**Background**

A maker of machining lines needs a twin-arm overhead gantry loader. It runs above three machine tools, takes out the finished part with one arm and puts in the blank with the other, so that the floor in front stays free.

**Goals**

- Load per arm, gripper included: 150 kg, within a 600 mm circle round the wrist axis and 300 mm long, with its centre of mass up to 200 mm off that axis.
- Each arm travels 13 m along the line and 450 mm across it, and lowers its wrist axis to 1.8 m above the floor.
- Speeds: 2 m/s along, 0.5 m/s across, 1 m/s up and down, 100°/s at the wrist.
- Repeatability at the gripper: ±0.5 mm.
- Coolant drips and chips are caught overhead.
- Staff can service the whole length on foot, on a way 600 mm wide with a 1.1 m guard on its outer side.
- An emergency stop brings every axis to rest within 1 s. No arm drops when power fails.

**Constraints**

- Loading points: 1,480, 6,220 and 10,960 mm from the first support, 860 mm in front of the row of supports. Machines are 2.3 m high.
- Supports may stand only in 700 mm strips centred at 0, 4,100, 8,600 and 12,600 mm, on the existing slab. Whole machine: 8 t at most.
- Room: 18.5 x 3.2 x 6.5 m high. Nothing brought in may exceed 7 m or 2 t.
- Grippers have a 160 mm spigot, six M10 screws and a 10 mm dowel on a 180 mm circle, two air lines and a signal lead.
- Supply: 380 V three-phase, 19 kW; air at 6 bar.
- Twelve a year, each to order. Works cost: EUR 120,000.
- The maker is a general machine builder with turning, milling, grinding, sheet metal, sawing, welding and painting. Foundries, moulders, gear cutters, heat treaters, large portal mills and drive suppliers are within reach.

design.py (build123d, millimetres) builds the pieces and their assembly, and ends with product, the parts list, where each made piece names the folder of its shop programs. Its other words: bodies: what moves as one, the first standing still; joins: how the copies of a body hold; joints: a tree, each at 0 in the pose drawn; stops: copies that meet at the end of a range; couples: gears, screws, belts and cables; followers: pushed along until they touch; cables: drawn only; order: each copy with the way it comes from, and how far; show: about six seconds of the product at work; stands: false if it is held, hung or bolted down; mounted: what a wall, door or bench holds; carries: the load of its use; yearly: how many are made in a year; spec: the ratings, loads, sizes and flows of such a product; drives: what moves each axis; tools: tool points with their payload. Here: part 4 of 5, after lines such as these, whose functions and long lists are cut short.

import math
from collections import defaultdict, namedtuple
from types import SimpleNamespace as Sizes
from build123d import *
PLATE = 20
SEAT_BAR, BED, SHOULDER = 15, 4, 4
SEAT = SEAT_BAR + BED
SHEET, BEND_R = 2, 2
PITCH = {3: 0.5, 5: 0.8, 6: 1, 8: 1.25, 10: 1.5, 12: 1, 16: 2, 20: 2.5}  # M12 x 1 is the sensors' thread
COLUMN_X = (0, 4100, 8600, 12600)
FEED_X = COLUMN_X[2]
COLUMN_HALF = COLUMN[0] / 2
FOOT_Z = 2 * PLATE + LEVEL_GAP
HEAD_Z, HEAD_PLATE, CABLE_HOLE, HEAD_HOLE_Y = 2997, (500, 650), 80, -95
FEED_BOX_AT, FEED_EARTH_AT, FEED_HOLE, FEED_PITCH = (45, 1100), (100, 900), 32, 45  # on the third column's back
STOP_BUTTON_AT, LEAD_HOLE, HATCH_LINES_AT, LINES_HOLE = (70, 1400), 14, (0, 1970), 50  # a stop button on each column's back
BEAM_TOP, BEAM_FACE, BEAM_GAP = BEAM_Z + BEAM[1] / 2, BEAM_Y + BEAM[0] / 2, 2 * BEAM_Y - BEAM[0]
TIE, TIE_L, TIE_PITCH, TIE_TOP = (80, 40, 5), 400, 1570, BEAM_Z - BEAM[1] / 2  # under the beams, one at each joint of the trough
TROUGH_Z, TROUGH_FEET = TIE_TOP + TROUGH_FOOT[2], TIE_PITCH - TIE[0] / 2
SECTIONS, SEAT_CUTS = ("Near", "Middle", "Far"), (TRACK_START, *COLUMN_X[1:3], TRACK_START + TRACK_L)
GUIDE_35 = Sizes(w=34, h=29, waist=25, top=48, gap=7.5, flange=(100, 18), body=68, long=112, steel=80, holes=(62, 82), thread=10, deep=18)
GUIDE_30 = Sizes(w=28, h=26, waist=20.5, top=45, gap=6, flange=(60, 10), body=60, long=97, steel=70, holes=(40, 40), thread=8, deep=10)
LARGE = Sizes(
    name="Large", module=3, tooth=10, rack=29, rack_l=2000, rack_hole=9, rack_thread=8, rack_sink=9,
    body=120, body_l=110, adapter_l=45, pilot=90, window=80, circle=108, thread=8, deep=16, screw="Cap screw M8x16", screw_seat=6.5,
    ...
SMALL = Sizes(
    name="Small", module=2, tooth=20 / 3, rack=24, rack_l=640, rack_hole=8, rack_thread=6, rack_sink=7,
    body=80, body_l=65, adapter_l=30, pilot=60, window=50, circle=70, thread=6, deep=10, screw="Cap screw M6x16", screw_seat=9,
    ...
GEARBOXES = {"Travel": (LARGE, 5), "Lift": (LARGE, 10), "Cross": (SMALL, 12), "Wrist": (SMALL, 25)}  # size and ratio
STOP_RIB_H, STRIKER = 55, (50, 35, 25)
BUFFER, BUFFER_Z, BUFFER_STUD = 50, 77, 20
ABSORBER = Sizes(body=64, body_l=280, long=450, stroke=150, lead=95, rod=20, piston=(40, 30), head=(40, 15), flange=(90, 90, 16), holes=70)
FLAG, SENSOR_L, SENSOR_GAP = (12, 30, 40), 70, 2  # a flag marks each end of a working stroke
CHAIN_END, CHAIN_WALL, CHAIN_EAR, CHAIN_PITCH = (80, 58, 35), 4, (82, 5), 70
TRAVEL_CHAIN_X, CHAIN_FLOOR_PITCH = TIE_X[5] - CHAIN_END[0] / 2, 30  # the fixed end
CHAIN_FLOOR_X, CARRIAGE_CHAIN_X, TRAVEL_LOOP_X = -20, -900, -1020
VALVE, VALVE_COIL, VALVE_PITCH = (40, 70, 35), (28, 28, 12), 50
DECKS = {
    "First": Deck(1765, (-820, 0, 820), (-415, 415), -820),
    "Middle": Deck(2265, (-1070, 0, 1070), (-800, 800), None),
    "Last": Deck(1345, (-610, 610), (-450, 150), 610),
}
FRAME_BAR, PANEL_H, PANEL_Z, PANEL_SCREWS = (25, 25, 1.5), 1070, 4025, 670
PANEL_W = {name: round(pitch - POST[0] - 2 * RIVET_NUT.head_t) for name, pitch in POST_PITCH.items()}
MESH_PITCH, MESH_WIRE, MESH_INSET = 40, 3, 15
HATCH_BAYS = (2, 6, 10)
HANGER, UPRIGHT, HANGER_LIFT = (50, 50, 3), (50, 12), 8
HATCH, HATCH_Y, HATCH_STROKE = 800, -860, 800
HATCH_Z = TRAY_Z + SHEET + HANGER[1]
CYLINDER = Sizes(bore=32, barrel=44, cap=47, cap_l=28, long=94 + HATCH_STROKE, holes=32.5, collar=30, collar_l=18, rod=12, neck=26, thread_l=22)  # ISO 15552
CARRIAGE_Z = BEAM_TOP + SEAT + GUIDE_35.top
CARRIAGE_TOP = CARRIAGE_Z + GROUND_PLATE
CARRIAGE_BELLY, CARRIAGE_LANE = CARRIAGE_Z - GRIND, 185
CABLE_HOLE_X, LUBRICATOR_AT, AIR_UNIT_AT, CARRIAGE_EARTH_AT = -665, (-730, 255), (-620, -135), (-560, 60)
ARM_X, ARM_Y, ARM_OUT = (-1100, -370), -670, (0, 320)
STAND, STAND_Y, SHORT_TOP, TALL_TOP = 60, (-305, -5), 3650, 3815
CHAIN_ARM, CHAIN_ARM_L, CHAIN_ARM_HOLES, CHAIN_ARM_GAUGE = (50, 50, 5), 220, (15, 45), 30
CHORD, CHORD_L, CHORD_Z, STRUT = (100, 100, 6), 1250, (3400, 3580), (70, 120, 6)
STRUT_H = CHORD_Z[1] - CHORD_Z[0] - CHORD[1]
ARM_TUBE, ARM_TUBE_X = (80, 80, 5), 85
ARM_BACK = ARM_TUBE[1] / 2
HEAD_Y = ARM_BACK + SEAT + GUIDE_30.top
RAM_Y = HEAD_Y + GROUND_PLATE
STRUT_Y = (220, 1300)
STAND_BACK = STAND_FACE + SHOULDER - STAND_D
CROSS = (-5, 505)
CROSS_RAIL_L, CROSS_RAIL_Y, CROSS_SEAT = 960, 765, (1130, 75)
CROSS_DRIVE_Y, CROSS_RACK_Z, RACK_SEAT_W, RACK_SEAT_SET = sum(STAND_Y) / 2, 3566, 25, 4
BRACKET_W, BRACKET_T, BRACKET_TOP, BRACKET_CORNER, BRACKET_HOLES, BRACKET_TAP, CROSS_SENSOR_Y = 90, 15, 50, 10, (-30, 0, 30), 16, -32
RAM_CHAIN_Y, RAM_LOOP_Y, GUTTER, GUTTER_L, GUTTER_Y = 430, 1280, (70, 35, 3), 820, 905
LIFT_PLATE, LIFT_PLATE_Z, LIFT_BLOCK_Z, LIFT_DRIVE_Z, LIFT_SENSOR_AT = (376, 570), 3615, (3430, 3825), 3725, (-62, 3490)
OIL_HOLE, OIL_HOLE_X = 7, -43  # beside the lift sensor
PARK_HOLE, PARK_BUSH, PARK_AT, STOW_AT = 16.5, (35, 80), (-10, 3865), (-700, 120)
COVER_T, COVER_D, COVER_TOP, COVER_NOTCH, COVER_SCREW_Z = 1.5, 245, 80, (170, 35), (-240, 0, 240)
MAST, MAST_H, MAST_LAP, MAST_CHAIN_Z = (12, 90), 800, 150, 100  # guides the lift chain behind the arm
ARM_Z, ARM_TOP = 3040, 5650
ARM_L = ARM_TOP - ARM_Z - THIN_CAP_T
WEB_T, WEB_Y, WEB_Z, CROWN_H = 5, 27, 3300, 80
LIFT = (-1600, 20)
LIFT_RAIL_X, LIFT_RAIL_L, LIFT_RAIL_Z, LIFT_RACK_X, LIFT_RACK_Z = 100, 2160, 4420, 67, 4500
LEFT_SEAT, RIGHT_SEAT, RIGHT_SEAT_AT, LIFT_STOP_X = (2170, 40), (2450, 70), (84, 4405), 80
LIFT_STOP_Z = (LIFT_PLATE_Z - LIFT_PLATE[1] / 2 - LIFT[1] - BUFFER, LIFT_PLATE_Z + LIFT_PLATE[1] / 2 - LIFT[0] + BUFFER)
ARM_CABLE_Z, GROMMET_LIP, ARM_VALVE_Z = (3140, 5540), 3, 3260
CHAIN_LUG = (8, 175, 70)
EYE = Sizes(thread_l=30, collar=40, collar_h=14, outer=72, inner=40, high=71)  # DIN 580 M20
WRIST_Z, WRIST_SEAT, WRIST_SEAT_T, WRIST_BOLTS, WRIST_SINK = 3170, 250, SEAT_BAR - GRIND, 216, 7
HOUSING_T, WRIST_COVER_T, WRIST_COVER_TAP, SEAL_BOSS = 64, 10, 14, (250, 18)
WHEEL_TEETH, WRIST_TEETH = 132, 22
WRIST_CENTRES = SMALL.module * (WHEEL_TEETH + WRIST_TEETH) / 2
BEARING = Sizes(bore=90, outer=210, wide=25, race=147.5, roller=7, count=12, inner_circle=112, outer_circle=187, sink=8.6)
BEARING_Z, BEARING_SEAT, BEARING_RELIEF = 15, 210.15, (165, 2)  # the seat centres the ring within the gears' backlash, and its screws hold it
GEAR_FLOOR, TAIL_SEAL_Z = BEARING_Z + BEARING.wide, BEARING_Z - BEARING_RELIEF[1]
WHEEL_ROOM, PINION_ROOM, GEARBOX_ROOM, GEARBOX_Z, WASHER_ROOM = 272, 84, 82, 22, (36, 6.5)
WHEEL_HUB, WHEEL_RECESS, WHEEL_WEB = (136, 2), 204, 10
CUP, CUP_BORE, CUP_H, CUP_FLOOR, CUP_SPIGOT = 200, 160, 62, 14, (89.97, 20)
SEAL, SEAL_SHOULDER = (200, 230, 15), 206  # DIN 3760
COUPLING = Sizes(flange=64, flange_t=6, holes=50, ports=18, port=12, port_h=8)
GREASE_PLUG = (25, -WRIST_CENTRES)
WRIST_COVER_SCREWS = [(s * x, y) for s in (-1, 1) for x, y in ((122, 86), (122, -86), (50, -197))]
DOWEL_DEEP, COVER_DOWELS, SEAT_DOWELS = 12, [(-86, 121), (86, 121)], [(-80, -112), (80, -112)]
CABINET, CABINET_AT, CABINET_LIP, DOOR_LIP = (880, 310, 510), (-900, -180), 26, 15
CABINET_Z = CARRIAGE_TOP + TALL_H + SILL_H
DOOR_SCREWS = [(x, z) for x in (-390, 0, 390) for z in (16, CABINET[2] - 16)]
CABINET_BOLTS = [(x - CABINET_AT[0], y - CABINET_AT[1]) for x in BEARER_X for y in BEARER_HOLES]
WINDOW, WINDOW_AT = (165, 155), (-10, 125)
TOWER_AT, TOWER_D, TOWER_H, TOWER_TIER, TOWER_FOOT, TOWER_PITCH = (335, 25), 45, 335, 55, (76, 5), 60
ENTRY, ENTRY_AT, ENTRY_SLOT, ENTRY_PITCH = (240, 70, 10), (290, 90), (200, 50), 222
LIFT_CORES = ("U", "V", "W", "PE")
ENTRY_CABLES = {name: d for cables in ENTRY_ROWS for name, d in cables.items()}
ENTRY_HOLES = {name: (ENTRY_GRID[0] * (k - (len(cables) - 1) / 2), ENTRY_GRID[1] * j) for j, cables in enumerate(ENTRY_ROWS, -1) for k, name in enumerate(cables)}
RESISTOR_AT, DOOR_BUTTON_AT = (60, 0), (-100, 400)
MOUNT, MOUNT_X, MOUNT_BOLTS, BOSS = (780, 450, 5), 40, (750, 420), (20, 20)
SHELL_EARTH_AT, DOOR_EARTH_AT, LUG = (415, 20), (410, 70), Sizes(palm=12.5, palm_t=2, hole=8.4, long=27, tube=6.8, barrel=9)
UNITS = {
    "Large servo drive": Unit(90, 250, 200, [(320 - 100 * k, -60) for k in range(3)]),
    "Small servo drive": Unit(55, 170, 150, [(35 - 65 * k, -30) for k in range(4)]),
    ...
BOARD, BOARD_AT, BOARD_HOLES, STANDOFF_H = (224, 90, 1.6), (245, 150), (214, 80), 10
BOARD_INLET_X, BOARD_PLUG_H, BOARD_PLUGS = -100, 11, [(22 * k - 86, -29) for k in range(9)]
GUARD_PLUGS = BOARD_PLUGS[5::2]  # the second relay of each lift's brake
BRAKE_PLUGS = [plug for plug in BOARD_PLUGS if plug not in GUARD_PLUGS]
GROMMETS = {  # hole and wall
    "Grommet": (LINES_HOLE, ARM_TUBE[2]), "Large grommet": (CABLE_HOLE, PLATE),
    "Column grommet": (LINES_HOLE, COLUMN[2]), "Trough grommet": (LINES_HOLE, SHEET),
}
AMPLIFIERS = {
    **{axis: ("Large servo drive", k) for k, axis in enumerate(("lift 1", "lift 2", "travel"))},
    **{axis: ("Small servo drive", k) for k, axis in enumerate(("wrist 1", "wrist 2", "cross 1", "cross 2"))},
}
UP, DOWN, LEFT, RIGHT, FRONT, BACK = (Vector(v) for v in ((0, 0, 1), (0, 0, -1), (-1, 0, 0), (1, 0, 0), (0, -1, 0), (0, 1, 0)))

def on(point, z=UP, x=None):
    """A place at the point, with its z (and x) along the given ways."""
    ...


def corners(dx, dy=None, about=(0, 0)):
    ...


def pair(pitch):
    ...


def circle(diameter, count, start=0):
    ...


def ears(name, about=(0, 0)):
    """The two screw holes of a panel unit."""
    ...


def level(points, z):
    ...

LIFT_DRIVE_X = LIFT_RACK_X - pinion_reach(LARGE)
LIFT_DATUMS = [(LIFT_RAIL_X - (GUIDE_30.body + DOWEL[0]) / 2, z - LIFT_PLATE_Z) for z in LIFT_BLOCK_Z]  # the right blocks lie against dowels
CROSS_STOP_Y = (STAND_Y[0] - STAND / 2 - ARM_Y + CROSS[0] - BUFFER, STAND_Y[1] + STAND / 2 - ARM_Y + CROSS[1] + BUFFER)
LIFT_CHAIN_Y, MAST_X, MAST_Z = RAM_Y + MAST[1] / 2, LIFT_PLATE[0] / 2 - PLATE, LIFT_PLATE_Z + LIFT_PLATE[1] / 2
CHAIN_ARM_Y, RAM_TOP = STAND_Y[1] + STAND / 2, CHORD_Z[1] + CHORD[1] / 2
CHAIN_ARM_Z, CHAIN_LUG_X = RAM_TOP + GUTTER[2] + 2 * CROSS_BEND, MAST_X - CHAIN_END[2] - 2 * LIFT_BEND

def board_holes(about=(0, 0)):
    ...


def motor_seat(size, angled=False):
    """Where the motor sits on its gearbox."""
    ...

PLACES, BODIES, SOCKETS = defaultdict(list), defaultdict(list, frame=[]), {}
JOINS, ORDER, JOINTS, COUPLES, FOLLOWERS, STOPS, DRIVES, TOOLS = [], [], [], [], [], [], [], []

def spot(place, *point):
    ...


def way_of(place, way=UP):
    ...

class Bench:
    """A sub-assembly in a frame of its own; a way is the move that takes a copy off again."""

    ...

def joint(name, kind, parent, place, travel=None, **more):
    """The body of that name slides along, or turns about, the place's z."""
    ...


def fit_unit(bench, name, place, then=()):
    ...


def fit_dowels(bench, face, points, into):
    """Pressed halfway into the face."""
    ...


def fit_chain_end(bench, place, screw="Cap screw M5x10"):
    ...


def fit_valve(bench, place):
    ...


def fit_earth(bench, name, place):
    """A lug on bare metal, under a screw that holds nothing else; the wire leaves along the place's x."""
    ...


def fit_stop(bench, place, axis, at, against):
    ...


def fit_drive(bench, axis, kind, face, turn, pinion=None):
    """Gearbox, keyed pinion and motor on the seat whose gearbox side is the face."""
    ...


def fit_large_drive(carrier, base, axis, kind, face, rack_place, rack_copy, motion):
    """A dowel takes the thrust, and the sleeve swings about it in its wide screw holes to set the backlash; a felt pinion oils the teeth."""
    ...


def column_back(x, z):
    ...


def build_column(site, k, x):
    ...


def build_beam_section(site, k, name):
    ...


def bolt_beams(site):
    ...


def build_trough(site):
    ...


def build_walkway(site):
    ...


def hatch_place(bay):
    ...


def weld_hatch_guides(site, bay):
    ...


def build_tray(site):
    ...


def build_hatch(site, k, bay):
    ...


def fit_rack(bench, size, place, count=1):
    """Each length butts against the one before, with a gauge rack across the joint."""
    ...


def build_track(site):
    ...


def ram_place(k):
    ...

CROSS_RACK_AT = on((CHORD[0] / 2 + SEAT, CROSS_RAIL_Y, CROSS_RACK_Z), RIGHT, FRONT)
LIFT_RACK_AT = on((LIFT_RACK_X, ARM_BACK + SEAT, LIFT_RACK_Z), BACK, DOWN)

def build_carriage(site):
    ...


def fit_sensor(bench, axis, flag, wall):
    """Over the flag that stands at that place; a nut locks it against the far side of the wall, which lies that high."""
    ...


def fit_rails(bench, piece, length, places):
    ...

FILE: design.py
def build_ram(site, k, posts):
    axis, lift, side = f"cross {k + 1}", f"lift {k + 1}", CHORD[0] / 2
    bench, middle = site.aside(f"ram {k + 1}", ram_place(k), axis), sum(CHORD_Z) / 2
    lower = bench.put("Lower chord", Pos(0, RAM_Y, CHORD_Z[0]))
    struts = bench.put("Ram strut", [Pos(0, y, middle - STRUT_H / 2) for y in STRUT_Y], to=lower)
    upper = bench.put("Upper chord", Pos(0, RAM_Y, CHORD_Z[1]), to=struts)
    head = bench.put("Lift plate", on((0, RAM_Y, LIFT_PLATE_Z), FRONT, RIGHT), FRONT * 100, to=lower + upper)
    bench.put("Ram cap", on((0, RAM_Y + CHORD_L, middle), BACK, RIGHT), BACK * 100, to=lower + upper)
    seats = [on((-side, CROSS_RAIL_Y, z), LEFT, BACK) for z in CHORD_Z]
    bars = [bench.put("Cross rail seat", seat, LEFT * 50, to=chord) for seat, chord in zip(seats, (lower, upper))]
    rack_bar = bench.put("Cross rack seat", CROSS_RACK_AT * Pos(0, RACK_SEAT_SET, -SEAT), RIGHT * 50, to=upper)
    flags = [CROSS_DRIVE_Y + CROSS_SENSOR_Y - ARM_Y + y for y in (-FLAG[1] / 2, sum(CROSS) + FLAG[1] / 2)]
    bench.put("Home flag", [on((side, y, CHORD_Z[0]), RIGHT, UP) for y in flags], RIGHT * 50, to=lower)
    bench.put("Chain gutter", on((0, GUTTER_Y, RAM_TOP), UP, BACK), to=upper)
    bench.put("Chain mast", on((MAST_X, LIFT_CHAIN_Y, MAST_Z + (MAST_H - MAST_LAP) / 2), RIGHT, UP), BACK * 100, to=head)
    bench.put("Striker", [Pos(LIFT_STOP_X, RAM_Y + STRIKER[1] / 2, z) for z in (MAST_Z - LIFT_PLATE[1], MAST_Z - STRIKER[2])], BACK * 50, to=head)
    bench.put("Park bush", on((PARK_AT[0], RAM_Y, PARK_AT[1]), FRONT), FRONT * 100, to=head)
    for seat, bar in zip(seats, bars):
        bench.pour("Cross rail bed", seat * Pos(0, 0, SEAT_BAR), bar)
    bench.pour("Cross rack bed", CROSS_RACK_AT * Pos(0, RACK_SEAT_SET, -BED), rack_bar)
    fit_dowels(bench, on((0, HEAD_Y, LIFT_PLATE_Z), FRONT, RIGHT), LIFT_DATUMS, head)
    fit_rails(bench, "Cross rail", CROSS_RAIL_L, [seat * Pos(0, 0, SEAT) for seat in seats])
    fit_rack(bench, SMALL, CROSS_RACK_AT)
    travel = [end - ARM_OUT[k] for end in CROSS]
    fit_stop(bench, on((-side - SEAT_BAR, CROSS_STOP_Y[0], CHORD_Z[0]), LEFT, FRONT), axis, travel[0], posts[0])
    rack_copy = f"Large rack-{len(PLACES['Large rack']) + 1}"
    fit_large_drive(bench, head, lift, "Lift", on((LIFT_DRIVE_X, HEAD_Y, LIFT_DRIVE_Z), FRONT, DOWN), bench.at * LIFT_RACK_AT, rack_copy, DOWN)
    fit_sensor(bench, lift, on((LIFT_SENSOR_AT[0], ARM_BACK, LIFT_SENSOR_AT[1]), BACK), RAM_Y - ARM_BACK)
    fit_chain_end(bench, on((0, RAM_CHAIN_Y, RAM_TOP), UP, BACK), "Cap screw M5x12")
    fit_chain_end(bench, on((MAST_X, LIFT_CHAIN_Y, MAST_Z + MAST_CHAIN_Z), LEFT, UP), "Cap screw M5x12")
    site.fit(bench, UP * 600)
    ram, carriage = Bench("", ram_place(k), axis), Bench("", Pos(ARM_X[k], 0, 0), "travel")
    tail = spot(ram.at).Y + RAM_Y + CHORD_L + GUIDE_30.long
    for y, way in zip(STAND_Y, (FRONT, BACK)):  # the ram hangs on the crane while its blocks slide along the rails into their pockets
        carriage.put("Cross block", [on((-side - SEAT, y, z), LEFT, BACK) for z in CHORD_Z], BACK * (tail - y))
        carriage.screw("Cap screw M8x70", on((STAND_BACK, 0, 0), LEFT, FRONT), [hole for z in CHORD_Z for hole in corners(*GUIDE_30.holes, (-y, z))], 0, then=[way * 100])
    fit_stop(ram, on((-side - SEAT_BAR, CROSS_STOP_Y[1], CHORD_Z[0]), LEFT, BACK), axis, travel[1], posts[1])
    chain = carriage.aside(f"chain arm {k + 1}", Pos(0, CHAIN_ARM_Y, CHAIN_ARM_Z))
    chain.put("Chain arm", on((STAND_BACK, 0, 0), BACK, RIGHT))
    fit_chain_end(chain, on((0, CHAIN_ARM_GAUGE, 0), UP, BACK))
    carriage.fit(chain, BACK * 150)
    carriage.screw("Cap screw M8x16", on((STAND_BACK, CHAIN_ARM_Y, CHAIN_ARM_Z - CHAIN_ARM_GAUGE), BACK, RIGHT), [(x, 0) for x in CHAIN_ARM_HOLES], CHAIN_ARM[2])
    joint(axis, "slide", "travel", on((ARM_X[k], CROSS_DRIVE_Y, middle), FRONT), travel)
    return head

def build_arm(site, k, head):
    axis, ram = f"lift {k + 1}", Bench("", ram_place(k), f"cross {k + 1}")
    bench, tubes = site.aside(f"arm {k + 1}", ram_place(k), axis), []
    web = bench.put("Arm web", Pos(0, WEB_Y, WEB_Z))
    for piece, way in (("Left arm tube", LEFT), ("Right arm tube", RIGHT)):
        tubes += bench.put(piece, Pos(way.X * ARM_TUBE_X, 0, ARM_Z), way * 100, to=web)
        for z, end in ((ARM_Z, DOWN), (ARM_Z + ARM_L, UP)):
            bench.put("Arm cap", on((way.X * ARM_TUBE_X, 0, z), end, RIGHT), end * 50, to=tubes[-1:])
    crown, lug_z = bench.put("Arm crown", Pos(0, 0, ARM_TOP), to=tubes), ARM_TOP - CHAIN_LUG[2] / 2
    bench.put("Chain lug", on((CHAIN_LUG_X - CHAIN_LUG[0], ARM_BACK + CHAIN_LUG[1] / 2, lug_z), RIGHT, BACK), BACK * 50, to=crown)
    left_bar = bench.put("Left lift seat", on((-LIFT_RAIL_X, ARM_BACK, LIFT_RAIL_Z), BACK, UP), BACK * 50, to=tubes[:1])
    right_bar = bench.put("Right lift seat", on((RIGHT_SEAT_AT[0], ARM_BACK, RIGHT_SEAT_AT[1]), BACK, UP), BACK * 50, to=tubes[1:])
    bench.put("Home flag", [on((LIFT_SENSOR_AT[0], ARM_BACK, LIFT_SENSOR_AT[1] - z), BACK, RIGHT) for z in (0, sum(LIFT))], BACK * 50, to=tubes[:1])
    face = on((0, -ARM_BACK, WRIST_Z), FRONT, RIGHT)
    seat = bench.put("Wrist seat", face, FRONT * 50, to=tubes)
    fit_dowels(bench, face * Pos(0, 0, WRIST_SEAT_T), SEAT_DOWELS, seat)
    bench.put("Eye bolt", Pos(0, 0, ARM_TOP), UP * 60)
    for piece, x, bar in (("Left lift bed", -LIFT_RAIL_X, left_bar), ("Right lift bed", RIGHT_SEAT_AT[0], right_bar)):
        bench.pour(piece, on((x, ARM_BACK + SEAT_BAR, LIFT_RAIL_Z), BACK, UP), bar)
    fit_rails(bench, "Lift rail", LIFT_RAIL_L, [on((x, ARM_BACK + SEAT, LIFT_RAIL_Z), BACK, UP) for x in pair(2 * LIFT_RAIL_X)])
    fit_rack(bench, LARGE, LIFT_RACK_AT)
    blocks = [(x, z) for x in pair(2 * LIFT_RAIL_X) for z in LIFT_BLOCK_Z]
    bench.put("Lift block", [on((x, ARM_BACK + SEAT, z), BACK, UP) for x, z in blocks], DOWN * 900, ram.body)
    for z, way, end in zip(LIFT_STOP_Z, (DOWN, UP), LIFT[::-1]):
        fit_stop(bench, on((LIFT_STOP_X, ARM_BACK + SEAT_BAR, z), BACK, way), axis, end, *head)
    fit_chain_end(bench, on((CHAIN_LUG_X, LIFT_CHAIN_Y, lug_z), RIGHT, UP), "Cap screw M5x12")
    bench.put("Grommet", [on((-ARM_TUBE_X, ARM_BACK, z), BACK) for z in ARM_CABLE_Z], BACK * 30, to=tubes[:1], how="snap")
    fit_valve(bench, on((-ARM_TUBE_X, ARM_BACK, ARM_VALVE_Z), BACK, LEFT))
    site.fit(bench, RIGHT * 8, FRONT * 300)
    for z, way in zip(LIFT_BLOCK_Z, (DOWN, UP)):
        holes = [hole for x in pair(2 * LIFT_RAIL_X) for hole in corners(*GUIDE_30.holes, (x, z))]
        ram.screw("Cap screw M8x30", on((0, RAM_Y, 0), BACK, LEFT), holes, 0, then=[BACK * 25, way * 300], under="Washer")
    joint(axis, "slide", ram.body, ram_place(k) * Pos(0, 0, LIFT_PLATE_Z), LIFT, after=over_hatch(k, 1))


def over_hatch(k, hatch):
    """The settings at which an arm can go down through that hatch."""
    return {"travel": hatch_place(HATCH_BAYS[hatch - 1]).position.X - ARM_X[k], f"cross {k + 1}": ARM_Y - ARM_OUT[k] - HATCH_Y, f"hatch {hatch}": HATCH_STROKE}


def build_wrist(site, k):
    axis, arm = f"wrist {k + 1}", Bench("", ram_place(k) * on((0, -ARM_BACK - WRIST_SEAT_T, WRIST_Z), FRONT, RIGHT), f"lift {k + 1}")
    bench, cup_z = arm.aside(f"{axis} unit"), GEAR_FLOOR + WHEEL_WEB
    housing = bench.put("Wrist housing", Location())
    fit_dowels(bench, Pos(0, 0, HOUSING_T), COVER_DOWELS, housing)
    bench.put("Tail seal", on((0, 0, TAIL_SEAL_Z), DOWN), UP * 100, to=housing, how="press")
    bench.step([bench.lay("Bearing outer ring", Pos(0, 0, BEARING_Z)), bench.lay("Bearing inner ring", Pos(0, 0, BEARING_Z), axis)], UP * 100)
    bench.screw("Cap screw M8x30", Location(), circle(BEARING.outer_circle, BEARING.count), GEAR_FLOOR - BEARING.sink)
    COUPLES.append({"follows": f"{axis} pinion", "drive": axis, "ratio": -WHEEL_TEETH / WRIST_TEETH, "between": [f"Wrist pinion-{k + 1}", f"Wrist wheel-{k + 1}"]})
    fit_drive(bench, axis, "Wrist", Pos(0, -WRIST_CENTRES, GEARBOX_Z), 0, "Wrist pinion")
    bench.put("Wrist wheel", Pos(0, 0, GEAR_FLOOR), UP * 100, axis)
    cover = bench.aside("cover", Pos(0, 0, HOUSING_T))
    cover.put("Lip seal", Pos(0, 0, SEAL_BOSS[1] - SEAL[2]), UP * 40, to=cover.put("Wrist cover", Location()), how="press")
    bench.fit(cover, UP * 60)  # over a grease filling; cover and gearbox sit on liquid gasket, and the bearing's screws go in with sealant
    bench.screw("Cap screw M6x20", Location(), WRIST_COVER_SCREWS, HOUSING_T + WRIST_COVER_T)
    bench.screw("Button screw M6x10", Location(), [GREASE_PLUG], HOUSING_T + WRIST_COVER_T)
    flange = bench.put("Tool flange", Pos(0, 0, cup_z), UP * 100, axis)
    bench.put("Cap screw M8x30", [Pos(x, y, cup_z + CUP_FLOOR - BEARING.sink) for x, y in circle(BEARING.inner_circle, BEARING.count)], UP * 100, axis)
    bench.put("Tool coupling", Pos(0, 0, cup_z + CUP_FLOOR), UP * 100, axis)
    bench.put("Cap screw M5x16", [Pos(x, y, cup_z + CUP_FLOOR + COUPLING.flange_t) for x, y in circle(COUPLING.holes, 2)], UP * 100, axis)
    arm.fit(bench, UP * 300)
    arm.screw("Cap screw M10x70", Location(), corners(WRIST_BOLTS), HOUSING_T - WRIST_SINK)
    joint(axis, "hinge", arm.body, arm.at * Pos(0, 0, GEAR_FLOOR), (-180, 180))
    TOOLS.append({"on": flange[0], "at": spot(arm.at, 0, 0, cup_z + CUP_H), "payload_kg": 150})
    ram = Bench("", ram_place(k) * Pos(0, RAM_Y, LIFT_PLATE_Z), f"cross {k + 1}")
    ram.put("Lift cover", Pos(0, -COVER_D, 0), FRONT * 300)
    for way in (LEFT, RIGHT):
        ram.screw("Button screw M5x10", on((0, -PLATE / 2, 0), way, UP), [(z, 0) for z in COVER_SCREW_Z], LIFT_PLATE[0] / 2 + COVER_T)


def build_cabinet():
    cabinet, half, high = Bench("", Pos(*CABINET_AT, CABINET_Z), "travel"), CABINET[0] / 2, CABINET[2]
    box, fan_end = cabinet.aside("cabinet"), on((-half, 0, high / 2), RIGHT, BACK)
    mount = on((MOUNT_X, SHEET + BOSS[1] - CABINET[1] / 2, high / 2), BACK, LEFT)
    shell = box.put("Cabinet shell", Location())
    box.put("Mounting boss", [mount * Pos(u, v, -BOSS[1]) for u, v in corners(*MOUNT_BOLTS)], BACK * 100, to=shell)
    box.put("Mounting boss", Pos(*SHELL_EARTH_AT, SHEET), UP * 50, to=shell)
    end = box.put("Cabinet fan end", fan_end, LEFT * 50, to=shell)
    hot_end = on((half - SHEET, 0, high / 2), RIGHT, BACK)
    other_end = box.put("Cabinet end", hot_end, RIGHT * 50, to=shell)
    for sheet, way, points in (
        (end, LEFT, [spot(fan_end, u, v, 0) for u, v in ears("Filter fan", WINDOW_AT)]),
        (other_end, LEFT, [spot(hot_end, u, v, 0) for u, v in ears("Braking resistor", RESISTOR_AT)]),
        (shell, DOWN, [(ENTRY_AT[0] + x, ENTRY_AT[1], 0) for x in pair(ENTRY_PITCH)]),
        (shell, DOWN, [(TOWER_AT[0] + x, TOWER_AT[1], high - SHEET) for x in pair(TOWER_PITCH)]),
        (shell, FRONT, [(x, CABINET[1] / 2 - SHEET, z) for x, z in DOOR_SCREWS]),
    ):
        box.put("Clinch nut", [on(point, way) for point in points], way * 20, to=sheet, how="press")
    fit_unit(box, "Filter fan", fan_end * Pos(*WINDOW_AT, SHEET), then=[DOWN * 100, BACK * 400])
    fit_unit(box, "Braking resistor", hot_end * Pos(*RESISTOR_AT, SHEET))
    box.put("Cable entry", Pos(*ENTRY_AT, SHEET), UP * 50)
    box.screw("Cap screw M5x16", Pos(*ENTRY_AT, SHEET), [(x, 0) for x in pair(ENTRY_PITCH)], ENTRY[2])
    box.put("Signal tower", Pos(*TOWER_AT, high), UP * 50)
    box.screw("Cap screw M5x10", Pos(*TOWER_AT, high), [(x, 0) for x in pair(TOWER_PITCH)], TOWER_FOOT[1])
    cabinet.fit(box)
    cabinet.screw("Cap screw M8x16", Location(), CABINET_BOLTS, SHEET, under="Washer")
    panel = cabinet.aside("control panel", mount * Pos(0, 0, MOUNT[2]))
    panel.put("Mounting plate", Pos(0, 0, -MOUNT[2]))
    panel.put("Standoff", [Pos(u, v, 0) for u, v in board_holes(BOARD_AT)], UP * 30)
    panel.put("Brake board", Pos(*BOARD_AT, STANDOFF_H), UP * 30)
    panel.screw("Cap screw M3x6", Location(), board_holes(BOARD_AT), STANDOFF_H + BOARD[2])
    for name, unit in UNITS.items():
        for u, v in unit.places:
            fit_unit(panel, name, Pos(u, v, 0))
    cabinet.fit(panel, BACK * 320)
    cabinet.screw("Cap screw M8x16", mount, corners(*MOUNT_BOLTS), MOUNT[2])
    fit_earth(cabinet, "shell", on((*SHELL_EARTH_AT, SHEET + BOSS[1]), UP, FRONT))
    door, stud = cabinet.aside("door", Pos(0, CABINET[1] / 2, 0)), on((DOOR_EARTH_AT[0], 0, DOOR_EARTH_AT[1]), FRONT, UP)
    leaf, button = door.put("Cabinet door", on((0, SHEET, 0), UP, LEFT)), on((0, SHEET, 0), BACK, LEFT) * Pos(*DOOR_BUTTON_AT)
    door.put("Mounting boss", stud, FRONT * 50, to=leaf)
    door.put("Clinch nut", [button * on(point, DOWN) for point in level(ears("Stop button"), -SHEET)], FRONT * 20, to=leaf, how="press")
    fit_unit(door, "Stop button", button)
    fit_earth(door, "door", stud * Pos(0, 0, BOSS[1]))
    cabinet.fit(door, BACK * 50)
    cabinet.screw("Button screw M5x10", on((0, CABINET[1] / 2, 0), BACK, LEFT), DOOR_SCREWS, SHEET)


def build_loader():
    site = Bench("")
    for k, x in enumerate(COLUMN_X, 1):
        build_column(site, k, x)
    for k, name in enumerate(SECTIONS):
        build_beam_section(site, k, name)
    for bay in HATCH_BAYS:
        weld_hatch_guides(site, bay)
    bolt_beams(site)
    build_trough(site)
    build_walkway(site)
    build_tray(site)
    for k, bay in enumerate(HATCH_BAYS, 1):
        build_hatch(site, k, bay)
    build_track(site)
    for k, posts in enumerate(build_carriage(site)):
        build_arm(site, k, build_ram(site, k, posts))
        build_wrist(site, k)
    fit_unit(Bench("", body="travel"), "Lubricator", Pos(*LUBRICATOR_AT, CARRIAGE_TOP))
    build_cabinet()
    JOINTS.sort(key=lambda j: ("frame", "travel", "cross", "lift").index(j["on"].split()[0]))


build_loader()


# ---- Cables and tubes. A run is a list of (body, point, way)


def run(body, *points, at=Location()):
    return [(body, spot(at, *point), way_of(at, Vector(way)).normalized()) for point, way in points]


def plug_in(body, socket):
    return run(body, ((0, 0, 0), DOWN), at=socket)


def back(points):
    return [(body, point, -way) for body, point, way in points[::-1]]


def front_of(name, k=0, plug=-1):
    """The lower, middle or upper plug of a panel unit."""
    return PLACES[name][k] * Pos(0, plug * UNITS[name].h / 3, UNITS[name].d + 10)


def from_cabinet(name, socket):
    """From a unit's plug down through the cable entry."""
    x, y = (c + e + h for c, e, h in zip(CABINET_AT, ENTRY_AT, ENTRY_HOLES[name]))
    p, bend = spot(socket), 55
    turn = ((p.X + bend, max(p.Y + bend, y + 15), p.Z + 40), RIGHT + UP * 0.5) if x - p.X > 150 else ((p.X, p.Y + bend, p.Z - bend), DOWN)
    return back(plug_in("travel", socket)) + run("travel", turn, ((x, y, CABINET_Z + 15), DOWN), ((x, y, CABINET_Z - 10), DOWN))


def up_column(start, *top):
    """From that place on a column's back through its hole, up the inside and into the head plate at that x and y."""
    x, _, z = start
    return run("frame", (start, FRONT), ((x, COLUMN_HALF - 20, z), FRONT), ((x, 50, z + 80), UP), ((*top, HEAD_Z - 100), UP), ((*top, HEAD_Z + 10), UP))


def feed_gland(k, x=0, z=0):
    return spot(column_back(FEED_X + FEED_BOX_AT[0] + FEED_PITCH * k + x, FEED_BOX_AT[1] + z))


def along_tray(source, lane, socket):
    """From a unit on the feed column up its inside, under the front beam, and along the tray's back wall to a hatch valve."""
    x, y, z, end = FEED_X + lane, -BEAM_FACE - HANGER[1] - (20 if lane >= 0 else 10), HEAD_Z + PLATE + 17, spot(socket)
    way, low, side = RIGHT if end.X > FEED_X else LEFT, HATCH_Z + 5 + abs(lane), UP if lane >= 0 else DOWN
    hole = spot(column_back(FEED_X + HATCH_LINES_AT[0] + abs(lane) - 12, HATCH_LINES_AT[1] + 6 * side.Z))
    crest = (spot(source) + hole) / 2
    bow = back(plug_in("frame", source)) + run("frame", ((crest.X, spot(source).Y + 40, crest.Z), LEFT - side))
    down = (((x, HEAD_HOLE_Y - 24, z), FRONT), ((x, -BEAM_FACE - 10, z), FRONT), ((x, y, z - 100), DOWN))
    along = (((x + 150 * way.X, y, low), way), ((end.X - 250 * way.X, y, low), way), ((end.X - 40 * way.X, y, end.Z), way), ((end.X, y - 40, end.Z), FRONT))
    return bow + up_column(hole, x, HEAD_HOLE_Y) + run("frame", *down, *along) + plug_in("frame", socket)


def along_ties(start, column_x, way):
    """Up a column, and from its head that way along the ties, beside the trough."""
    x, z = column_x + 10 * way.X, TIE_TOP + 4
    return up_column(start, x, HEAD_HOLE_Y + 20) + run("frame", ((x + 35 * way.X, HEAD_HOLE_Y + 20, z), way))


OUTER_LAYER, INNER_LAYER = -4, 6  # a shelf parts the rams' chains: 8 mm lines lie outside, thinner ones inside


def travel_loop(lane):
    low, high, link = TROUGH_Z + SHEET + CHAIN_END[2] / 2, CARRIAGE_BELLY - CHAIN_END[2] / 2, CHAIN_END[0] / 2
    x, radius = TRAVEL_LOOP_X, (high - low) / 2
    bend = (((x, lane, low), LEFT), ((x - radius, lane, low + radius), UP), ((x, lane, high), RIGHT), ((CARRIAGE_CHAIN_X - link, lane, high), RIGHT))
    return run("frame", ((TRAVEL_CHAIN_X - link, lane, low), LEFT)) + run("travel", *bend)


def cross_loop(k, lane, layer=0):
    high, low, link = CHAIN_ARM_Z + CHAIN_END[2] / 2 - layer, RAM_TOP + CHAIN_END[2] / 2 + layer, CHAIN_END[0] / 2
    y, lying = RAM_LOOP_Y, low + GUTTER[2]
    radius = (high - lying) / 2
    bend = (((lane, y, high), BACK), ((lane, y + radius, lying + radius), DOWN), ((lane, y, lying), FRONT), ((lane, RAM_CHAIN_Y + 2 * link, lying), FRONT), ((lane, RAM_CHAIN_Y + link, low), FRONT))
    return run("travel", ((ARM_X[k] + lane, CHAIN_ARM_Y + CHAIN_ARM_GAUGE + link, high), BACK)) + run(f"cross {k + 1}", *bend, at=ram_place(k))


def lift_loop(k, lane):
    fixed, moving, y, link = MAST_X - CHAIN_END[2] / 2, CHAIN_LUG_X + CHAIN_END[2] / 2, LIFT_CHAIN_Y + lane, CHAIN_END[0] / 2
    radius, top = (fixed - moving) / 2, ARM_TOP - CHAIN_LUG[2] / 2 + link
    bend = (((fixed, y, top), UP), ((moving + radius, y, top + radius), LEFT), ((moving, y, top), DOWN))
    return run(f"cross {k + 1}", ((fixed, y, MAST_Z + MAST_CHAIN_Z + link), UP), at=ram_place(k)) + run(f"lift {k + 1}", *bend, at=ram_place(k))


def through_links(loop):
    """The loop, with a straight through the link at each end, which grips the cables."""
    (first, start, into), (last, end, out) = loop[0], loop[-1]
    return [(first, start - into * CHAIN_END[0], into), *loop, (last, end + out * CHAIN_END[0], out)]


def travel_chain(start, rise, lane):
    """From the feed box up through the trough's floor at that x and y, between the glide bars, through the chain, and up through the carriage."""
    (body, mouth, way), *loop = through_links(travel_loop(lane))
    low, high, x, (u, v) = mouth.Z, loop[-1][1].Z, CABLE_HOLE_X + 25, rise
    lying = TROUGH_Z + SHEET + 7
    floor = run("frame", ((FEED_X + u, v, low - 45), UP), ((FEED_X + u - 45, lane, low - 3), LEFT), ((FEED_X - 200, lane, lying), LEFT), ((TRAVEL_CHAIN_X + 200, lane, lying), LEFT))
    return up_column(start, FEED_X + u, v) + floor + [(body, mouth + DOWN * 5, way), *loop] + run("travel", ((x - 80, lane, high), RIGHT), ((x, lane, high + 80), UP))


def to_cabinet(name, socket):
    inside = back(from_cabinet(name, socket))
    return run("travel", ((inside[0][1].X, inside[0][1].Y, SHORT_TOP - 70), UP)) + inside


def cross_chain(k, lane, start, layer=OUTER_LAYER):
    """From the start under the cabinet, through the ram's chain, to the ram's head."""
    loop, way, first = cross_loop(k, lane, layer), (LEFT, RIGHT)[k], start[-1][1]
    x, y, high = loop[0][1].X, (CROSS_DRIVE_Y, CHAIN_ARM_Y - 125)[k] - way.X * lane, loop[0][1].Z
    across = run("travel", ((first.X + 75 * way.X, y, high), way), ((x - 70 * way.X, y, high), way), ((x, y + 70, high), BACK))
    return start + across + through_links(loop)[1:]


def lift_chain(k, lane):
    """Up the mast, over the loop, and down inside the arm's left tube."""
    fixed, y, x, (out, into) = MAST_X - CHAIN_END[2] / 2, LIFT_CHAIN_Y + lane, lane - ARM_TUBE_X, ARM_CABLE_Z
    head = (((80, 310 + lane, RAM_TOP + 30), RIGHT), ((fixed, 240 + lane, RAM_TOP + 80), FRONT + UP), ((fixed, y, MAST_Z - 30), UP))
    entry = (((CHAIN_LUG_X - 30, y - 20, into - 12), LEFT + FRONT * 0.7), ((x, ARM_BACK + 25, into), FRONT), ((x, ARM_BACK - 5, into), FRONT))
    inside = (((x, -10, into - 45), DOWN), ((x, -10, out + 45), DOWN), ((x, ARM_BACK - 5, out), BACK), ((x, ARM_BACK + 10, out), BACK))
    return run(f"cross {k + 1}", *head, at=ram_place(k)) + through_links(lift_loop(k, lane)) + run(f"lift {k + 1}", *entry, *inside, at=ram_place(k))


def jumper(one, other, body="travel", over=()):
    """A bow between two plugs on the same wall, clear of those that it goes over; its single cores are drawn as one bundle."""
    a, b = spot(one), spot(other)
    front = max(spot(plug).Y for plug in (one, other, *over))
    out, back_in = ([((p.X, front, p.Z), way)] if front - p.Y > 60 else [] for p, way in ((a, BACK), (b, FRONT)))
    crest = (((a.X + b.X) / 2, front + 40, (a.Z + b.Z) / 2), (b.X - a.X, 0, b.Z - a.Z))
    return back(plug_in(body, one)) + run(body, *out, crest, *back_in) + plug_in(body, other)


def beyond(socket, *offset):
    return spot(socket) + Vector(offset)


def pump_port(y, z):
    return PLACES["Lubricator"][0] * on((UNITS["Lubricator"].w / 2, y, z), RIGHT)


def beside_ram(k, y):
    return run(f"cross {k + 1}", ((-50, y + 50, RAM_TOP + 15), FRONT + LEFT), ((-100, y, CHORD_Z[1]), DOWN), at=ram_place(k))


def through_wrist(k, valve):
    """The gripper's signal lead and two air tubes: a free loop behind the arm takes the wrist's half turn each way."""
    arm, wrist, coupling = f"lift {k + 1}", f"wrist {k + 1}", PLACES["Tool coupling"][k]
    outlets = [(-VALVE_COIL[0] / 2, 0, VALVE[2] + VALVE_COIL[2] / 2), *((-VALVE[0] / 2, y, VALVE[2] / 2) for y in pair(VALVE[1] / 3))]
    for d, outlet, (u, v) in zip((5, 6, 6), outlets, circle(COUPLING.ports, 3, 90)):
        loop = (((u - 10, 115, ARM_VALVE_Z + v), BACK), ((u, 160, (ARM_VALVE_Z + WRIST_Z) / 2 + v), DOWN), ((u, 115, WRIST_Z + v), FRONT))
        yield d, back(plug_in(arm, valve * on(outlet, LEFT))) + run(arm, *loop, at=ram_place(k)) + plug_in(wrist, coupling * on((u, v, -CUP_FLOOR), DOWN))


def wiring():
    bus, air = front_of("Bus terminal"), front_of("Air unit")

    def sensor(axis, *points):
        return 5, from_cabinet(f"{axis} home", bus) + run("travel", *points) + plug_in("travel", SOCKETS[f"{axis} home"])

    def motor(axis, lead=""):
        return from_cabinet(f"{axis} {lead}".strip(), front_of(*AMPLIFIERS[axis]))

    yield 14, travel_chain(feed_gland(-1, -4), (4, -7), -7) + to_cabinet("mains", front_of("Circuit breaker"))
    yield 12, travel_chain(feed_gland(0, 0, 5), (4, 7), 7) + to_cabinet("bus", front_of("Safety relay"))
    yield 10, travel_chain(feed_gland(1), (16, -2), -20) + run("travel", (beyond(air, 0, 110, 60), FRONT)) + plug_in("travel", front_of("Air unit", plug=1))
    yield 15, motor("travel") + run("travel", (beyond(SOCKETS["travel"], 100, -145, 10), LEFT)) + plug_in("travel", SOCKETS["travel"])
    yield sensor("travel", (beyond(SOCKETS["travel home"], 260, 120, 110), LEFT))
    pump = pump_port(-30, 40)
    yield 5, from_cabinet("lubricator", bus) + run("travel", (beyond(pump, 70, -290, 150), DOWN), (beyond(pump, 80, -90, 0), BACK)) + plug_in("travel", pump)
    for k, (n, way) in enumerate((("1", LEFT), ("2", RIGHT))):
        ram, arm, wrist = f"cross {n}", f"lift {n}", f"wrist {n}"
        valve, home = PLACES["Valve"][len(HATCH_BAYS) + k], SOCKETS[f"{ram} home"]
        elbow = on(beyond(SOCKETS[arm], 0, LARGE.plug[0] / 2, -LARGE.cable), BACK)
        leads = [("signal", -18, OUTER_LAYER), *((core, 7 * j - 7, INNER_LAYER) for j, core in enumerate(LIFT_CORES))]
        for (lead, lane, layer), (u, v) in zip(leads, circle(14, len(leads))):
            last = run(ram, (beyond(elbow, 120 + lane, 105, layer - 60), LEFT + UP * 0.6)) + plug_in(ram, elbow * Pos(u, v))
            yield ENTRY_CABLES[f"{arm} {lead}"], cross_chain(k, lane, motor(arm, lead), layer) + last
        yield 5, cross_chain(k, -15, from_cabinet(f"{arm} home", bus), INNER_LAYER) + beside_ram(k, 250) + plug_in(ram, SOCKETS[f"{arm} home"])
        for lead, lane in (("", -4.5), ("signal", 4.5)):
            last = run(arm, (beyond(SOCKETS[wrist], -45, lane - 12, 55), RIGHT + BACK * 0.5)) + plug_in(arm, Pos(0, lane) * SOCKETS[wrist])
            yield 8, cross_chain(k, lane - 4.5, motor(wrist, lead)) + lift_chain(k, lane) + last
        yield 8, cross_chain(k, 9, back(plug_in("travel", air))) + lift_chain(k, 13.5) + run(arm, (beyond(valve, 8, 42, -88), UP)) + plug_in(arm, valve * on((0, -VALVE[1] / 2, VALVE[2] / 2), FRONT))
        yield 8, cross_chain(k, 18, from_cabinet(f"valve {n}", bus)) + lift_chain(k, -13.5) + run(arm, (beyond(valve, -8, 95, -60), UP)) + plug_in(arm, valve * Pos(0, 0, VALVE[2] + VALVE_COIL[2]))
        yield from through_wrist(k, valve)
        yield 12, motor(ram) + run("travel", (beyond(SOCKETS[ram], -70 * way.X, 20, 110), way)) + plug_in("travel", SOCKETS[ram])
        yield sensor(ram, *(((beyond(home, -160, 80, 295), RIGHT), (beyond(home, 50, 95, 150), DOWN)) if k else ((beyond(home, 230, 45, 40), LEFT + DOWN),)))
    for k in range(len(HATCH_BAYS)):
        valve, cylinder, coil = PLACES["Valve"][k], PLACES["Hatch cylinder"][k], VALVE[2] + VALVE_COIL[2] - 3
        yield 5, along_tray(front_of("Field terminal", plug=1), -9 - 6 * k, valve * on((0, VALVE_COIL[1] / 2, coil), BACK))
        yield 8, along_tray(front_of("Dump valve"), 9 * k, valve * on((0, VALVE[1] / 2, VALVE[2] / 2), BACK))
        for end, port in zip((-1, 1), (CYLINDER.cap_l / 2, CYLINDER.long - CYLINDER.cap_l / 2)):
            yield 6, run("frame", (beyond(valve, 10 * end, -VALVE[1] / 2, VALVE[2] / 2), FRONT)) + plug_in("frame", cylinder * on((CYLINDER.cap / 2, 0, -port), RIGHT))
            reed = cylinder * on((CYLINDER.barrel / 2, -10, 35 * end - port), RIGHT)
            yield 3, run("frame", (beyond(valve, 10 * end, -VALVE_COIL[1] / 2, coil), FRONT)) + plug_in("frame", reed)


def field_wiring():
    """The units on the feed column, and the stop loop from its feed box through every column's button to both shock absorbers."""
    feed, terminal = front_of("Feed box", plug=1), front_of("Field terminal")
    for d, one, other in (
        (5, feed, PLACES["Reset button"][0] * Pos(0, -27, UNITS["Reset button"].d)),
        (8, feed * Pos(15, 0), front_of("Field supply")),
        (5, front_of("Field supply", plug=1), terminal),
        (8, feed * Pos(-15, 0), terminal * Pos(-15, 0)),
        (5, feed * Pos(-30, 0), front_of("Dump valve", plug=0)),
        (10, feed * Pos(-45, 0), front_of("Dump valve", plug=1)),
    ):
        yield d, jumper(one, other, "frame")
    buttons = [spot(place) for place in PLACES["Stop button"]]
    own = COLUMN_X.index(FEED_X)
    yield 6, run("frame", (feed_gland(0, 0, -9), FRONT), ((feed_gland(0) + buttons[own]) / 2 + FRONT * 100, UP), (buttons[own], BACK))
    for way, columns, absorber in zip((LEFT, RIGHT), (range(own - 1, -1, -1), range(own + 1, len(COLUMN_X))), PLACES["Shock absorber"]):
        start = along_ties(feed_gland(0, 7 * way.X, -5), FEED_X, way)
        for k in columns:
            yield 6, start + back(along_ties(buttons[k] - way * 3, COLUMN_X[k], -way))
            start = along_ties(buttons[k] + way * 3, COLUMN_X[k], way)
        switch = spot(absorber, 0, 0, ABSORBER.body_l - 20) + DOWN * (ABSORBER.body / 2)
        yield 6, start + run("frame", ((switch.X - 90 * way.X, switch.Y, start[-1][1].Z), way), (switch, UP))


def panel_wiring():
    def link(*units, out=1, into=1):
        return [jumper(front_of(*one, plug=out), front_of(*other, plug=into)) for one, other in zip(units, units[1:])]

    drives, board = list(AMPLIFIERS.values())[::-1], PLACES["Brake board"][0] * Pos(0, 0, BOARD[2])
    main, branch, control, mains_filter, supply, relay, bus = (
        (name, 0) for name in ("Circuit breaker", "Branch breaker", "Control breaker", "Mains filter", "Power supply", "Safety relay", "Bus terminal")
    )
    torque_off = [front_of(*relay), *(front_of(*drive, plug=0) * Pos(0, 10) for drive in drives)]
    first, second = ("Contactor", 0), ("Contactor", 1)
    for d, bows in (
        (11, link(main, first) + link(first, second, out=-1, into=-1) + link(second, mains_filter) + link(mains_filter, drives[4], out=-1) + link(*drives[4:])),
        (11, [jumper(front_of(*mains_filter), front_of(*branch, plug=1), over=[front_of(*drives[0])])] + link(main, control)),
        (8, link(branch, drives[0], out=-1) + link(*drives[:4])),
        (5, link(control, supply, out=-1) + link(supply, relay, bus, out=-1, into=-1) + link(relay, bus) + link(bus, *drives[::-1], out=0, into=0)),
        (4, link(relay, second, first) + [jumper(one, other) for one, other in zip(torque_off, torque_off[1:])]),
        (4, [jumper(board * Pos(*plug, BOARD_PLUG_H), front_of(*bus, plug=0)) for plug in GUARD_PLUGS]),
        (5, [jumper(front_of(*relay, plug=1), board * Pos(BOARD_INLET_X, 0, BOARD_PLUG_H))]),
        (4, [jumper(board * Pos(*plug, BOARD_PLUG_H), front_of(*drive, plug=1), over=[front_of(*drives[-1])]) for plug, drive in zip(BRAKE_PLUGS, drives)]),
    ):
        yield from ((d, bow) for bow in bows)
    fan = PLACES["Filter fan"][0] * Pos(80, 75, UNITS["Filter fan"].d)
    for socket in (fan, PLACES["Signal tower"][0] * Rot(180, 0, 0)):
        yield 5, back(plug_in("travel", front_of(*bus, plug=1))) + run("travel", (beyond(front_of(*bus, plug=1), 0, 45, 0), BACK)) + plug_in("travel", socket)
    resistor_leads = [*((8, front_of(*drive, plug=0) * Pos(0, -12)) for drive in drives[4:]), (4, front_of(*relay))]
    for (d, socket), (u, v) in zip(resistor_leads, circle(14, len(resistor_leads))):
        gland, terminal = (PLACES["Braking resistor"][0] * on((u, v, z), DOWN) for z in (0, UNITS["Braking resistor"].d / 2))
        y = CABINET_AT[1] + CABINET[1] / 2 - 25
        across = (((spot(gland).X - 150, y, spot(gland).Z), LEFT), ((spot(socket).X + 50, y, spot(socket).Z), LEFT))
        yield d, back(plug_in("travel", gland) + plug_in("travel", terminal)) + run("travel", *across) + plug_in("travel", socket)
    button = PLACES["Stop button"][-1] * Rot(180, 0, 0)
    yield 6, back(plug_in("travel", front_of(*relay, plug=1))) + run("travel", (beyond(button, 60, -80, -40), BACK)) + plug_in("travel", button)


def earthing():
    """Wires of 10 mm2; the drives and motors are earthed through the plate and their own cables."""
    bar, column, door = front_of("Earth bar"), SOCKETS["column earth"], SOCKETS["door earth"]
    yield travel_chain(feed_gland(-1, 7), (15, 8), 18) + to_cabinet("feed earth", front_of("Earth bar", plug=1))
    yield back(plug_in("travel", bar)) + plug_in("travel", SOCKETS["shell earth"])
    yield back(plug_in("travel", front_of("Earth bar", plug=0))) + run("travel", (beyond(door, 0, -90, 300), BACK)) + plug_in("travel", door)
    yield from_cabinet("earth", bar) + run("travel", (beyond(SOCKETS["carriage earth"], 10, -100, 120), DOWN)) + plug_in("travel", SOCKETS["carriage earth"])
    yield run("frame", ((FEED_X + FEED_EARTH_AT[0], COLUMN_HALF + 20, FOOT_Z + FEED_BOX_AT[1] - UNITS["Feed box"].h / 2), DOWN)) + plug_in("frame", column)


def oiling():
    """From the lubricator's three outlets to the axles of the felt pinions."""
    x, outlets = CABLE_HOLE_X, [back(plug_in("travel", pump_port(10 + 12 * k, 20))) for k in range(3)]
    down = (((x + 35, 150, CARRIAGE_TOP + 45), FRONT), ((x, 30, CARRIAGE_TOP + 10), DOWN), ((x, 30, CARRIAGE_BELLY - 6), DOWN), ((x - 55, 100, CARRIAGE_Z - 48), LEFT + BACK))
    yield outlets[0] + run("travel", *down) + plug_in("travel", SOCKETS["travel oiler"])
    for k, outlet in enumerate(outlets[1:]):
        ram, z = f"cross {k + 1}", LIFT_SENSOR_AT[1]
        start = outlet + run("travel", ((x + 65 + 6 * k, 150, CARRIAGE_TOP + 20), FRONT), ((x + 65 + 6 * k, -60, SHORT_TOP - 70), UP))
        head = run(ram, ((OIL_HOLE_X, RAM_Y + 40, z), FRONT), ((OIL_HOLE_X, HEAD_Y - 5, z), FRONT), ((OIL_HOLE_X + 15, HEAD_Y - 45, z + 70), UP), at=ram_place(k))
        yield cross_chain(k, -22, start, INNER_LAYER) + beside_ram(k, 262) + head + plug_in(ram, SOCKETS[f"lift {k + 1} oiler"])


# ---- What each piece is

STEEL, SHEET_STEEL = "mild steel S235", "steel DC01"
COLUMN_GREY, GREY, PALE, YELLOW, BLACK = "#a4a6a9 paint", "#bfc1c5 paint", "#d8d8dc paint", "#e3b91c paint", "#1c1c1e paint"
CAP_SCREWS = ((3, 6), (5, 8), (5, 10), (5, 12), (5, 16), (5, 40), (6, 16), (6, 20), (6, 35), (8, 12), (8, 16), (8, 20), (8, 25), (8, 30), (8, 35), (8, 70), (10, 20), (10, 35), (10, 70))
BUTTON_SCREWS, BOLTS = ((5, 10), (6, 10), (6, 16)), ((10, 16), (10, 25), (20, 45))


def made(material, finish, *names):
    return {name: {"folder": name.lower().replace(" ", "_"), "material": material, "finish": finish} for name in names}


def bought(what, material, finish, grams, threads=()):
    return {"bought": what, "material": material, "finish": finish, "grams": grams, **({"threads": threads} if threads else {})}


def threads(d, points, depth, face=Location(), male=False, pitch=None):
    """Threads that run down from each point of the face."""
    return [{"male": male, "d": d, "pitch": pitch or PITCH[d], "from": spot(face, x, y, z), "to": spot(face, x, y, z - depth)} for x, y, z in points]


def guide_set(axis, guide, what, rail_grams, block_grams):
    taps = threads(guide.thread, level(corners(*guide.holes), guide.top), guide.deep)
    return {f"{axis} rail": bought(what, "bearing steel", "ground steel", rail_grams), f"{axis} block": bought(what, "bearing steel", "blackened steel", block_grams, taps)}


def gearbox_set(kind, newton_metres, grams):
    size, ratio = GEARBOXES[kind]
    torques = f"{newton_metres} N m continuous, {1.6 * newton_metres:.0f} accelerating, {2 * newton_metres} in an emergency stop"
    what = f"{'right-angle ' * (kind == 'Lift')}planetary gearbox {size.body}, {ratio}:1, {torques}, with clamp hub"
    taps = threads(size.thread, level(circle(size.circle, 4, 45), 0), size.deep)
    taps += threads(size.thread, level(circle(size.motor_circle, 4, 45), 0), -16, motor_seat(size, kind == "Lift"))
    return {
        f"{kind} gearbox": bought(what, "steel", BLACK, grams[0], taps),
        f"{kind} gearbox input": bought(what, "steel", "bright steel", grams[1]),
        f"{kind} gearbox output": bought(what, "steel", "bright steel", grams[2], threads(size.end_thread, [(0, 0, size.shoulder + size.pinion_l - 0.5)], 20)),
    }


LARGE_MOTOR = "AC servo motor 130 mm, 380 V 5 kW, 15.8 N m, 3000 rpm (6000 at most), 32 N m spring brake, absolute encoder, one-cable plug"
SMALL_MOTOR = "AC servo motor 80 mm, 380 V 1 kW, 3.18 N m, 3000 rpm, 7 N m spring brake, absolute encoder, one-cable plug"
LARGE_RACK = "helical rack and pinion set, module 3, 20 teeth, racks 29 x 29 x 2000, hardened and ground"
SMALL_RACK = "helical rack and pinion set, module 2, 20 teeth, rack 24 x 24 x 640, hardened and ground"
CROSSED_ROLLER = "bolted crossed roller bearing 90 x 210 x 25, static 76.8 kN"
SHOCK_ABSORBER = "hydraulic shock absorber M64, stroke 150, 9 kJ, adjustable, with rear flange, return spring and rod switch"
AIR_CYLINDER = "ISO air cylinder 32 x 800, cushioned for 2.2 J, with two reed switches, 483 N at 6 bar"
COMPOUND = "filled epoxy resin, moulding compound for guideway seats, 160 MPa, poured in place"
BED_GRAMS = {"Front track": 1460, "Rear track": 4400, "Cross rail": 740, "Cross rack": 135, "Left lift": 620, "Right lift": 1210}
PIECES = {
    **made(STEEL, COLUMN_GREY, "Floor plate", "Foot plate", "Column", "Feed column", "Foot beam", "Toe cap", "Brace", "Gusset", "Head plate"),
    **made(STEEL, GREY, "Near beam", "Middle beam", "Far beam", "Tail beam", "Beam cap", "Saddle", "Tie", "Abutment", "Splice plate", "Home flag", "Outrigger"),
    **made(STEEL, GREY, *(f"{section} {seat} seat" for section in SECTIONS for seat in ("rail", "rack"))),
    **made("aluminium 6061-T6", GREY, *(f"{deck} {piece}" for deck in DECKS for piece in ("deck", "stringer", "toe board")), "End toe board"),
    **made("aluminium 6061-T6", GREY, "Slim stringer", "Deck rib", "Short deck rib", "Deck pad", "Post pad"),
    **made("aluminium 6061-T6", YELLOW, "Fence post", "Corner post", "Post foot", "Post cap"),

    **made(STEEL, BLACK, "Panel upright", *(f"{panel} panel bar" for panel in PANEL_W), "Hatch frame bar", "Stop angle", "Stop rib"),
    **made(STEEL, GREY, "Tray hanger", "Tray arm", "Tray upright", "Tray tab", "Hatch guide", "Cylinder bar", "Cylinder cradle", "Chain trough", "Feed trough", "Trough foot"),
    **made(SHEET_STEEL, GREY, "Tray pan", "End pan", "Short pan", "Hatch pan"),
    **made("aluminium 5052-H32", BLACK, "Hatch lid"),
    **made("aluminium 6061-T6", BLACK, "Rod bracket"),
    **made("acetal (POM)", "black plastic", "Hatch runner", "Glide bar"),
    **made(STEEL, GREY, "Carriage plate", "Carriage horn", "Front post", "Short post", "Rear post", "Sill", "Front sill", "Cabinet leg", "Top bar", "Bearer", "Chain arm", "Stow bush"),
    **made(STEEL, GREY, "Lower chord", "Upper chord", "Ram strut", "Ram cap", "Cross rail seat", "Cross rack seat", "Chain gutter", "Lift plate", "Park bush", "Striker", "Chain mast"),
    **made(STEEL, GREY, "Left arm tube", "Right arm tube", "Arm cap", "Arm web", "Arm crown", "Left lift seat", "Right lift seat", "Chain lug", "Wrist seat"),
    **made(STEEL, "blackened steel", "Drive sleeve", "Cross bracket", "Bracket foot", "Bracket shim"),
    **made("steel C45", "blackened steel", "Large end washer", "Small end washer"),
    **made("aluminium 6061-T6", "anodised aluminium", "Wrist housing", "Wrist cover"),
    **made("alloy steel 42CrMo4", "bright steel", "Wrist wheel"),
    **made("case-hardening steel 16MnCr5", "ground steel", "Wrist pinion"),
    **made("steel C45", PALE, "Tool flange"),
    **made(SHEET_STEEL, PALE, "Lift cover", "Cabinet shell", "Cabinet end", "Cabinet fan end", "Cabinet door"),
    **made(STEEL, PALE, "Mounting boss"),
    **made(STEEL, "zinc steel", "Mounting plate", "Saddle shim"),
    **made("FR4", "green", "Brake board"),
    **{f"{panel} mesh": bought(f"welded wire mesh 40 x 40 x 3, cut to {wide - 2 * MESH_INSET} x {PANEL_H - 2 * MESH_INSET}", STEEL, BLACK, 3 * wide) for panel, wide in PANEL_W.items()},
    **{f"{name} bed": bought(COMPOUND, "epoxy resin", "grey plastic", grams) for name, grams in BED_GRAMS.items()},
    **guide_set("Travel", GUIDE_35, "profile rail and carriage 35, flanged, 4000 long, 49.5 kN", 25200, 1560),
    **guide_set("Cross", GUIDE_30, "profile rail and carriage 30, standard, 960 long, 38.7 kN", 4290, 880),
    **guide_set("Lift", GUIDE_30, "profile rail and carriage 30, standard, 2160 long, 38.7 kN", 9660, 880),
    "Large rack": bought(LARGE_RACK, "steel C45", "ground steel", 11400),
    "Large pinion": bought(LARGE_RACK, "case-hardening steel 16MnCr5", "ground steel", 630),
    "Small rack": bought(SMALL_RACK, "steel C45", "ground steel", 2600),
    "Small pinion": bought(SMALL_RACK, "case-hardening steel 16MnCr5", "ground steel", 250),
    "Oiling pinion": bought("felt lubrication pinion, module 3, 14 teeth, left hand", "felt", "grey felt", 15),
    **gearbox_set("Travel", 260, (5600, 600, 1800)),
    **gearbox_set("Lift", 230, (9900, 800, 2300)),
    **gearbox_set("Cross", 120, (1700, 200, 700)),
    **gearbox_set("Wrist", 110, (1700, 200, 700)),
    "Large motor": bought(LARGE_MOTOR, "aluminium", BLACK, 13000),
    "Large motor rotor": bought(LARGE_MOTOR, "steel", "bright steel", 5000),
    "Small motor": bought(SMALL_MOTOR, "aluminium", BLACK, 2400),
    "Small motor rotor": bought(SMALL_MOTOR, "steel", "bright steel", 1000),
    "Large key": bought("parallel key DIN6885 A 10 x 8 x 36, steel C45", "steel C45", "bright steel", 21),
    "Small key": bought("parallel key DIN6885 A 6 x 6 x 28, steel C45", "steel C45", "bright steel", 7.5),
    "Bearing outer ring": bought(CROSSED_ROLLER, "bearing steel", "ground steel", 3040),
    "Bearing inner ring": bought(CROSSED_ROLLER, "bearing steel", "ground steel", 1860, threads(8, level(circle(BEARING.inner_circle, BEARING.count), BEARING.wide), BEARING.wide)),
    "Lip seal": bought("rotary shaft seal 200 x 230 x 15, type A, nbr", "rubber", "black rubber", 260),
    "Tail seal": bought("rotary shaft seal 50 x 72 x 8, type A, nbr", "rubber", "black rubber", 30),
    "Tool coupling": bought("flanged bulkhead coupling, two 6 mm air ports and an M12 socket", "aluminium", "anodised aluminium", 90),
    "Hatch cylinder": bought(AIR_CYLINDER, "aluminium", "anodised aluminium", 1900, threads(6, level(corners(CYLINDER.holes), 0), 16)),
    "Hatch cylinder rod": bought(AIR_CYLINDER, "chromed steel C45", "chrome", 830, threads(10, [(0, 0, CYLINDER.neck)], -CYLINDER.thread_l, male=True, pitch=1.25)),
    "Valve": bought("5/3 solenoid valve G1/4, closed centre, with exhaust throttles, 24 V 3 W", "aluminium", "anodised aluminium", 250),
    "Dump valve": bought("safety exhaust valve 3/2 G1/4, two channels, with soft start, 24 V 4 W", "aluminium", "anodised aluminium", 900),
    "Shock absorber": bought(SHOCK_ABSORBER, "steel", "blackened steel", 5100),
    "Shock absorber rod": bought(SHOCK_ABSORBER, "chromed steel C45", "chrome", 800),
    "Park pin": bought("ball lock pin 16 x 100, T handle, stainless, 110 kN double shear", "stainless steel 304", "stainless steel", 228),
    "Buffer": bought("polyurethane buffer 50 x 50, steel stud M10", "polyurethane on steel", "black plastic", 150, threads(10, [(0, 0, 0)], BUFFER_STUD, male=True)),
    "Home sensor": bought("inductive sensor M12 x 1, 24 V, with plug", "brass", "nickel", 30, threads(12, [(0, 0, 0)], 15 - SENSOR_L, male=True)),
    "Chain end": bought("end bracket of an energy chain 25 x 50", "PA6-GF30", "black plastic", 70),
    "Trough chain end": bought("end bracket of an energy chain 25 x 50, flush, for a trough", "PA6-GF30", "black plastic", 65),
    **{name: bought(f"open cable grommet, hole {hole}, wall {wall}", "rubber", "black rubber", grams) for (name, (hole, wall)), grams in zip(GROMMETS.items(), (8, 25, 10, 6))},
    "Eye bolt": bought("lifting eye bolt M20, 1200 kg", "forged steel C15E", "zinc steel", 420, threads(20, [(0, 0, 0)], EYE.thread_l, male=True)),
    "Large servo drive": bought("servo drive 380 V 5 kW, 16.5 A (50 A peak), EtherCAT, safe torque off", "aluminium", "dark grey plastic", 3600),
    "Small servo drive": bought("servo drive 380 V 1 kW, 3.5 A (11 A peak), EtherCAT, safe torque off", "aluminium", "dark grey plastic", 1300),
    "Mains filter": bought("three-phase mains filter 480 V 42 A", "steel", "zinc steel", 1400),
    "Braking resistor": bought("braking resistor 3 x 35 ohm, 1800 W, in a cage, with thermal switch", "steel", "zinc steel", 5500),
    "Circuit breaker": bought("circuit breaker, three poles, 400 V 32 A", "PA6", "light grey plastic", 380),
    "Branch breaker": bought("circuit breaker, three poles, 400 V 16 A", "PA6", "light grey plastic", 380),
    "Control breaker": bought("circuit breaker, three poles, 400 V 6 A", "PA6", "light grey plastic", 380),
    "Earth bar": bought("earth terminal bar, 12 ways to 16 mm2", "brass", "brass", 400),
    "Earth lug": bought("copper tube lug 10 mm2, M8, crimped", "copper", "tin", 4),
    "Contactor": bought("contactor, three poles, 400 V 38 A, coil 24 V", "PA6", "light grey plastic", 540),
    "Safety relay": bought("safety relay, two channels, monitored reset, instant and delayed contacts, 24 V", "PA6", "yellow plastic", 350),
    "Power supply": bought("power supply 380 V to 24 V, 480 W, short-circuit proof", "aluminium", "aluminium", 1000),
    "Bus terminal": bought("EtherCAT remote I/O, 24 V, 16 inputs and 16 outputs", "PC", "light grey plastic", 350),
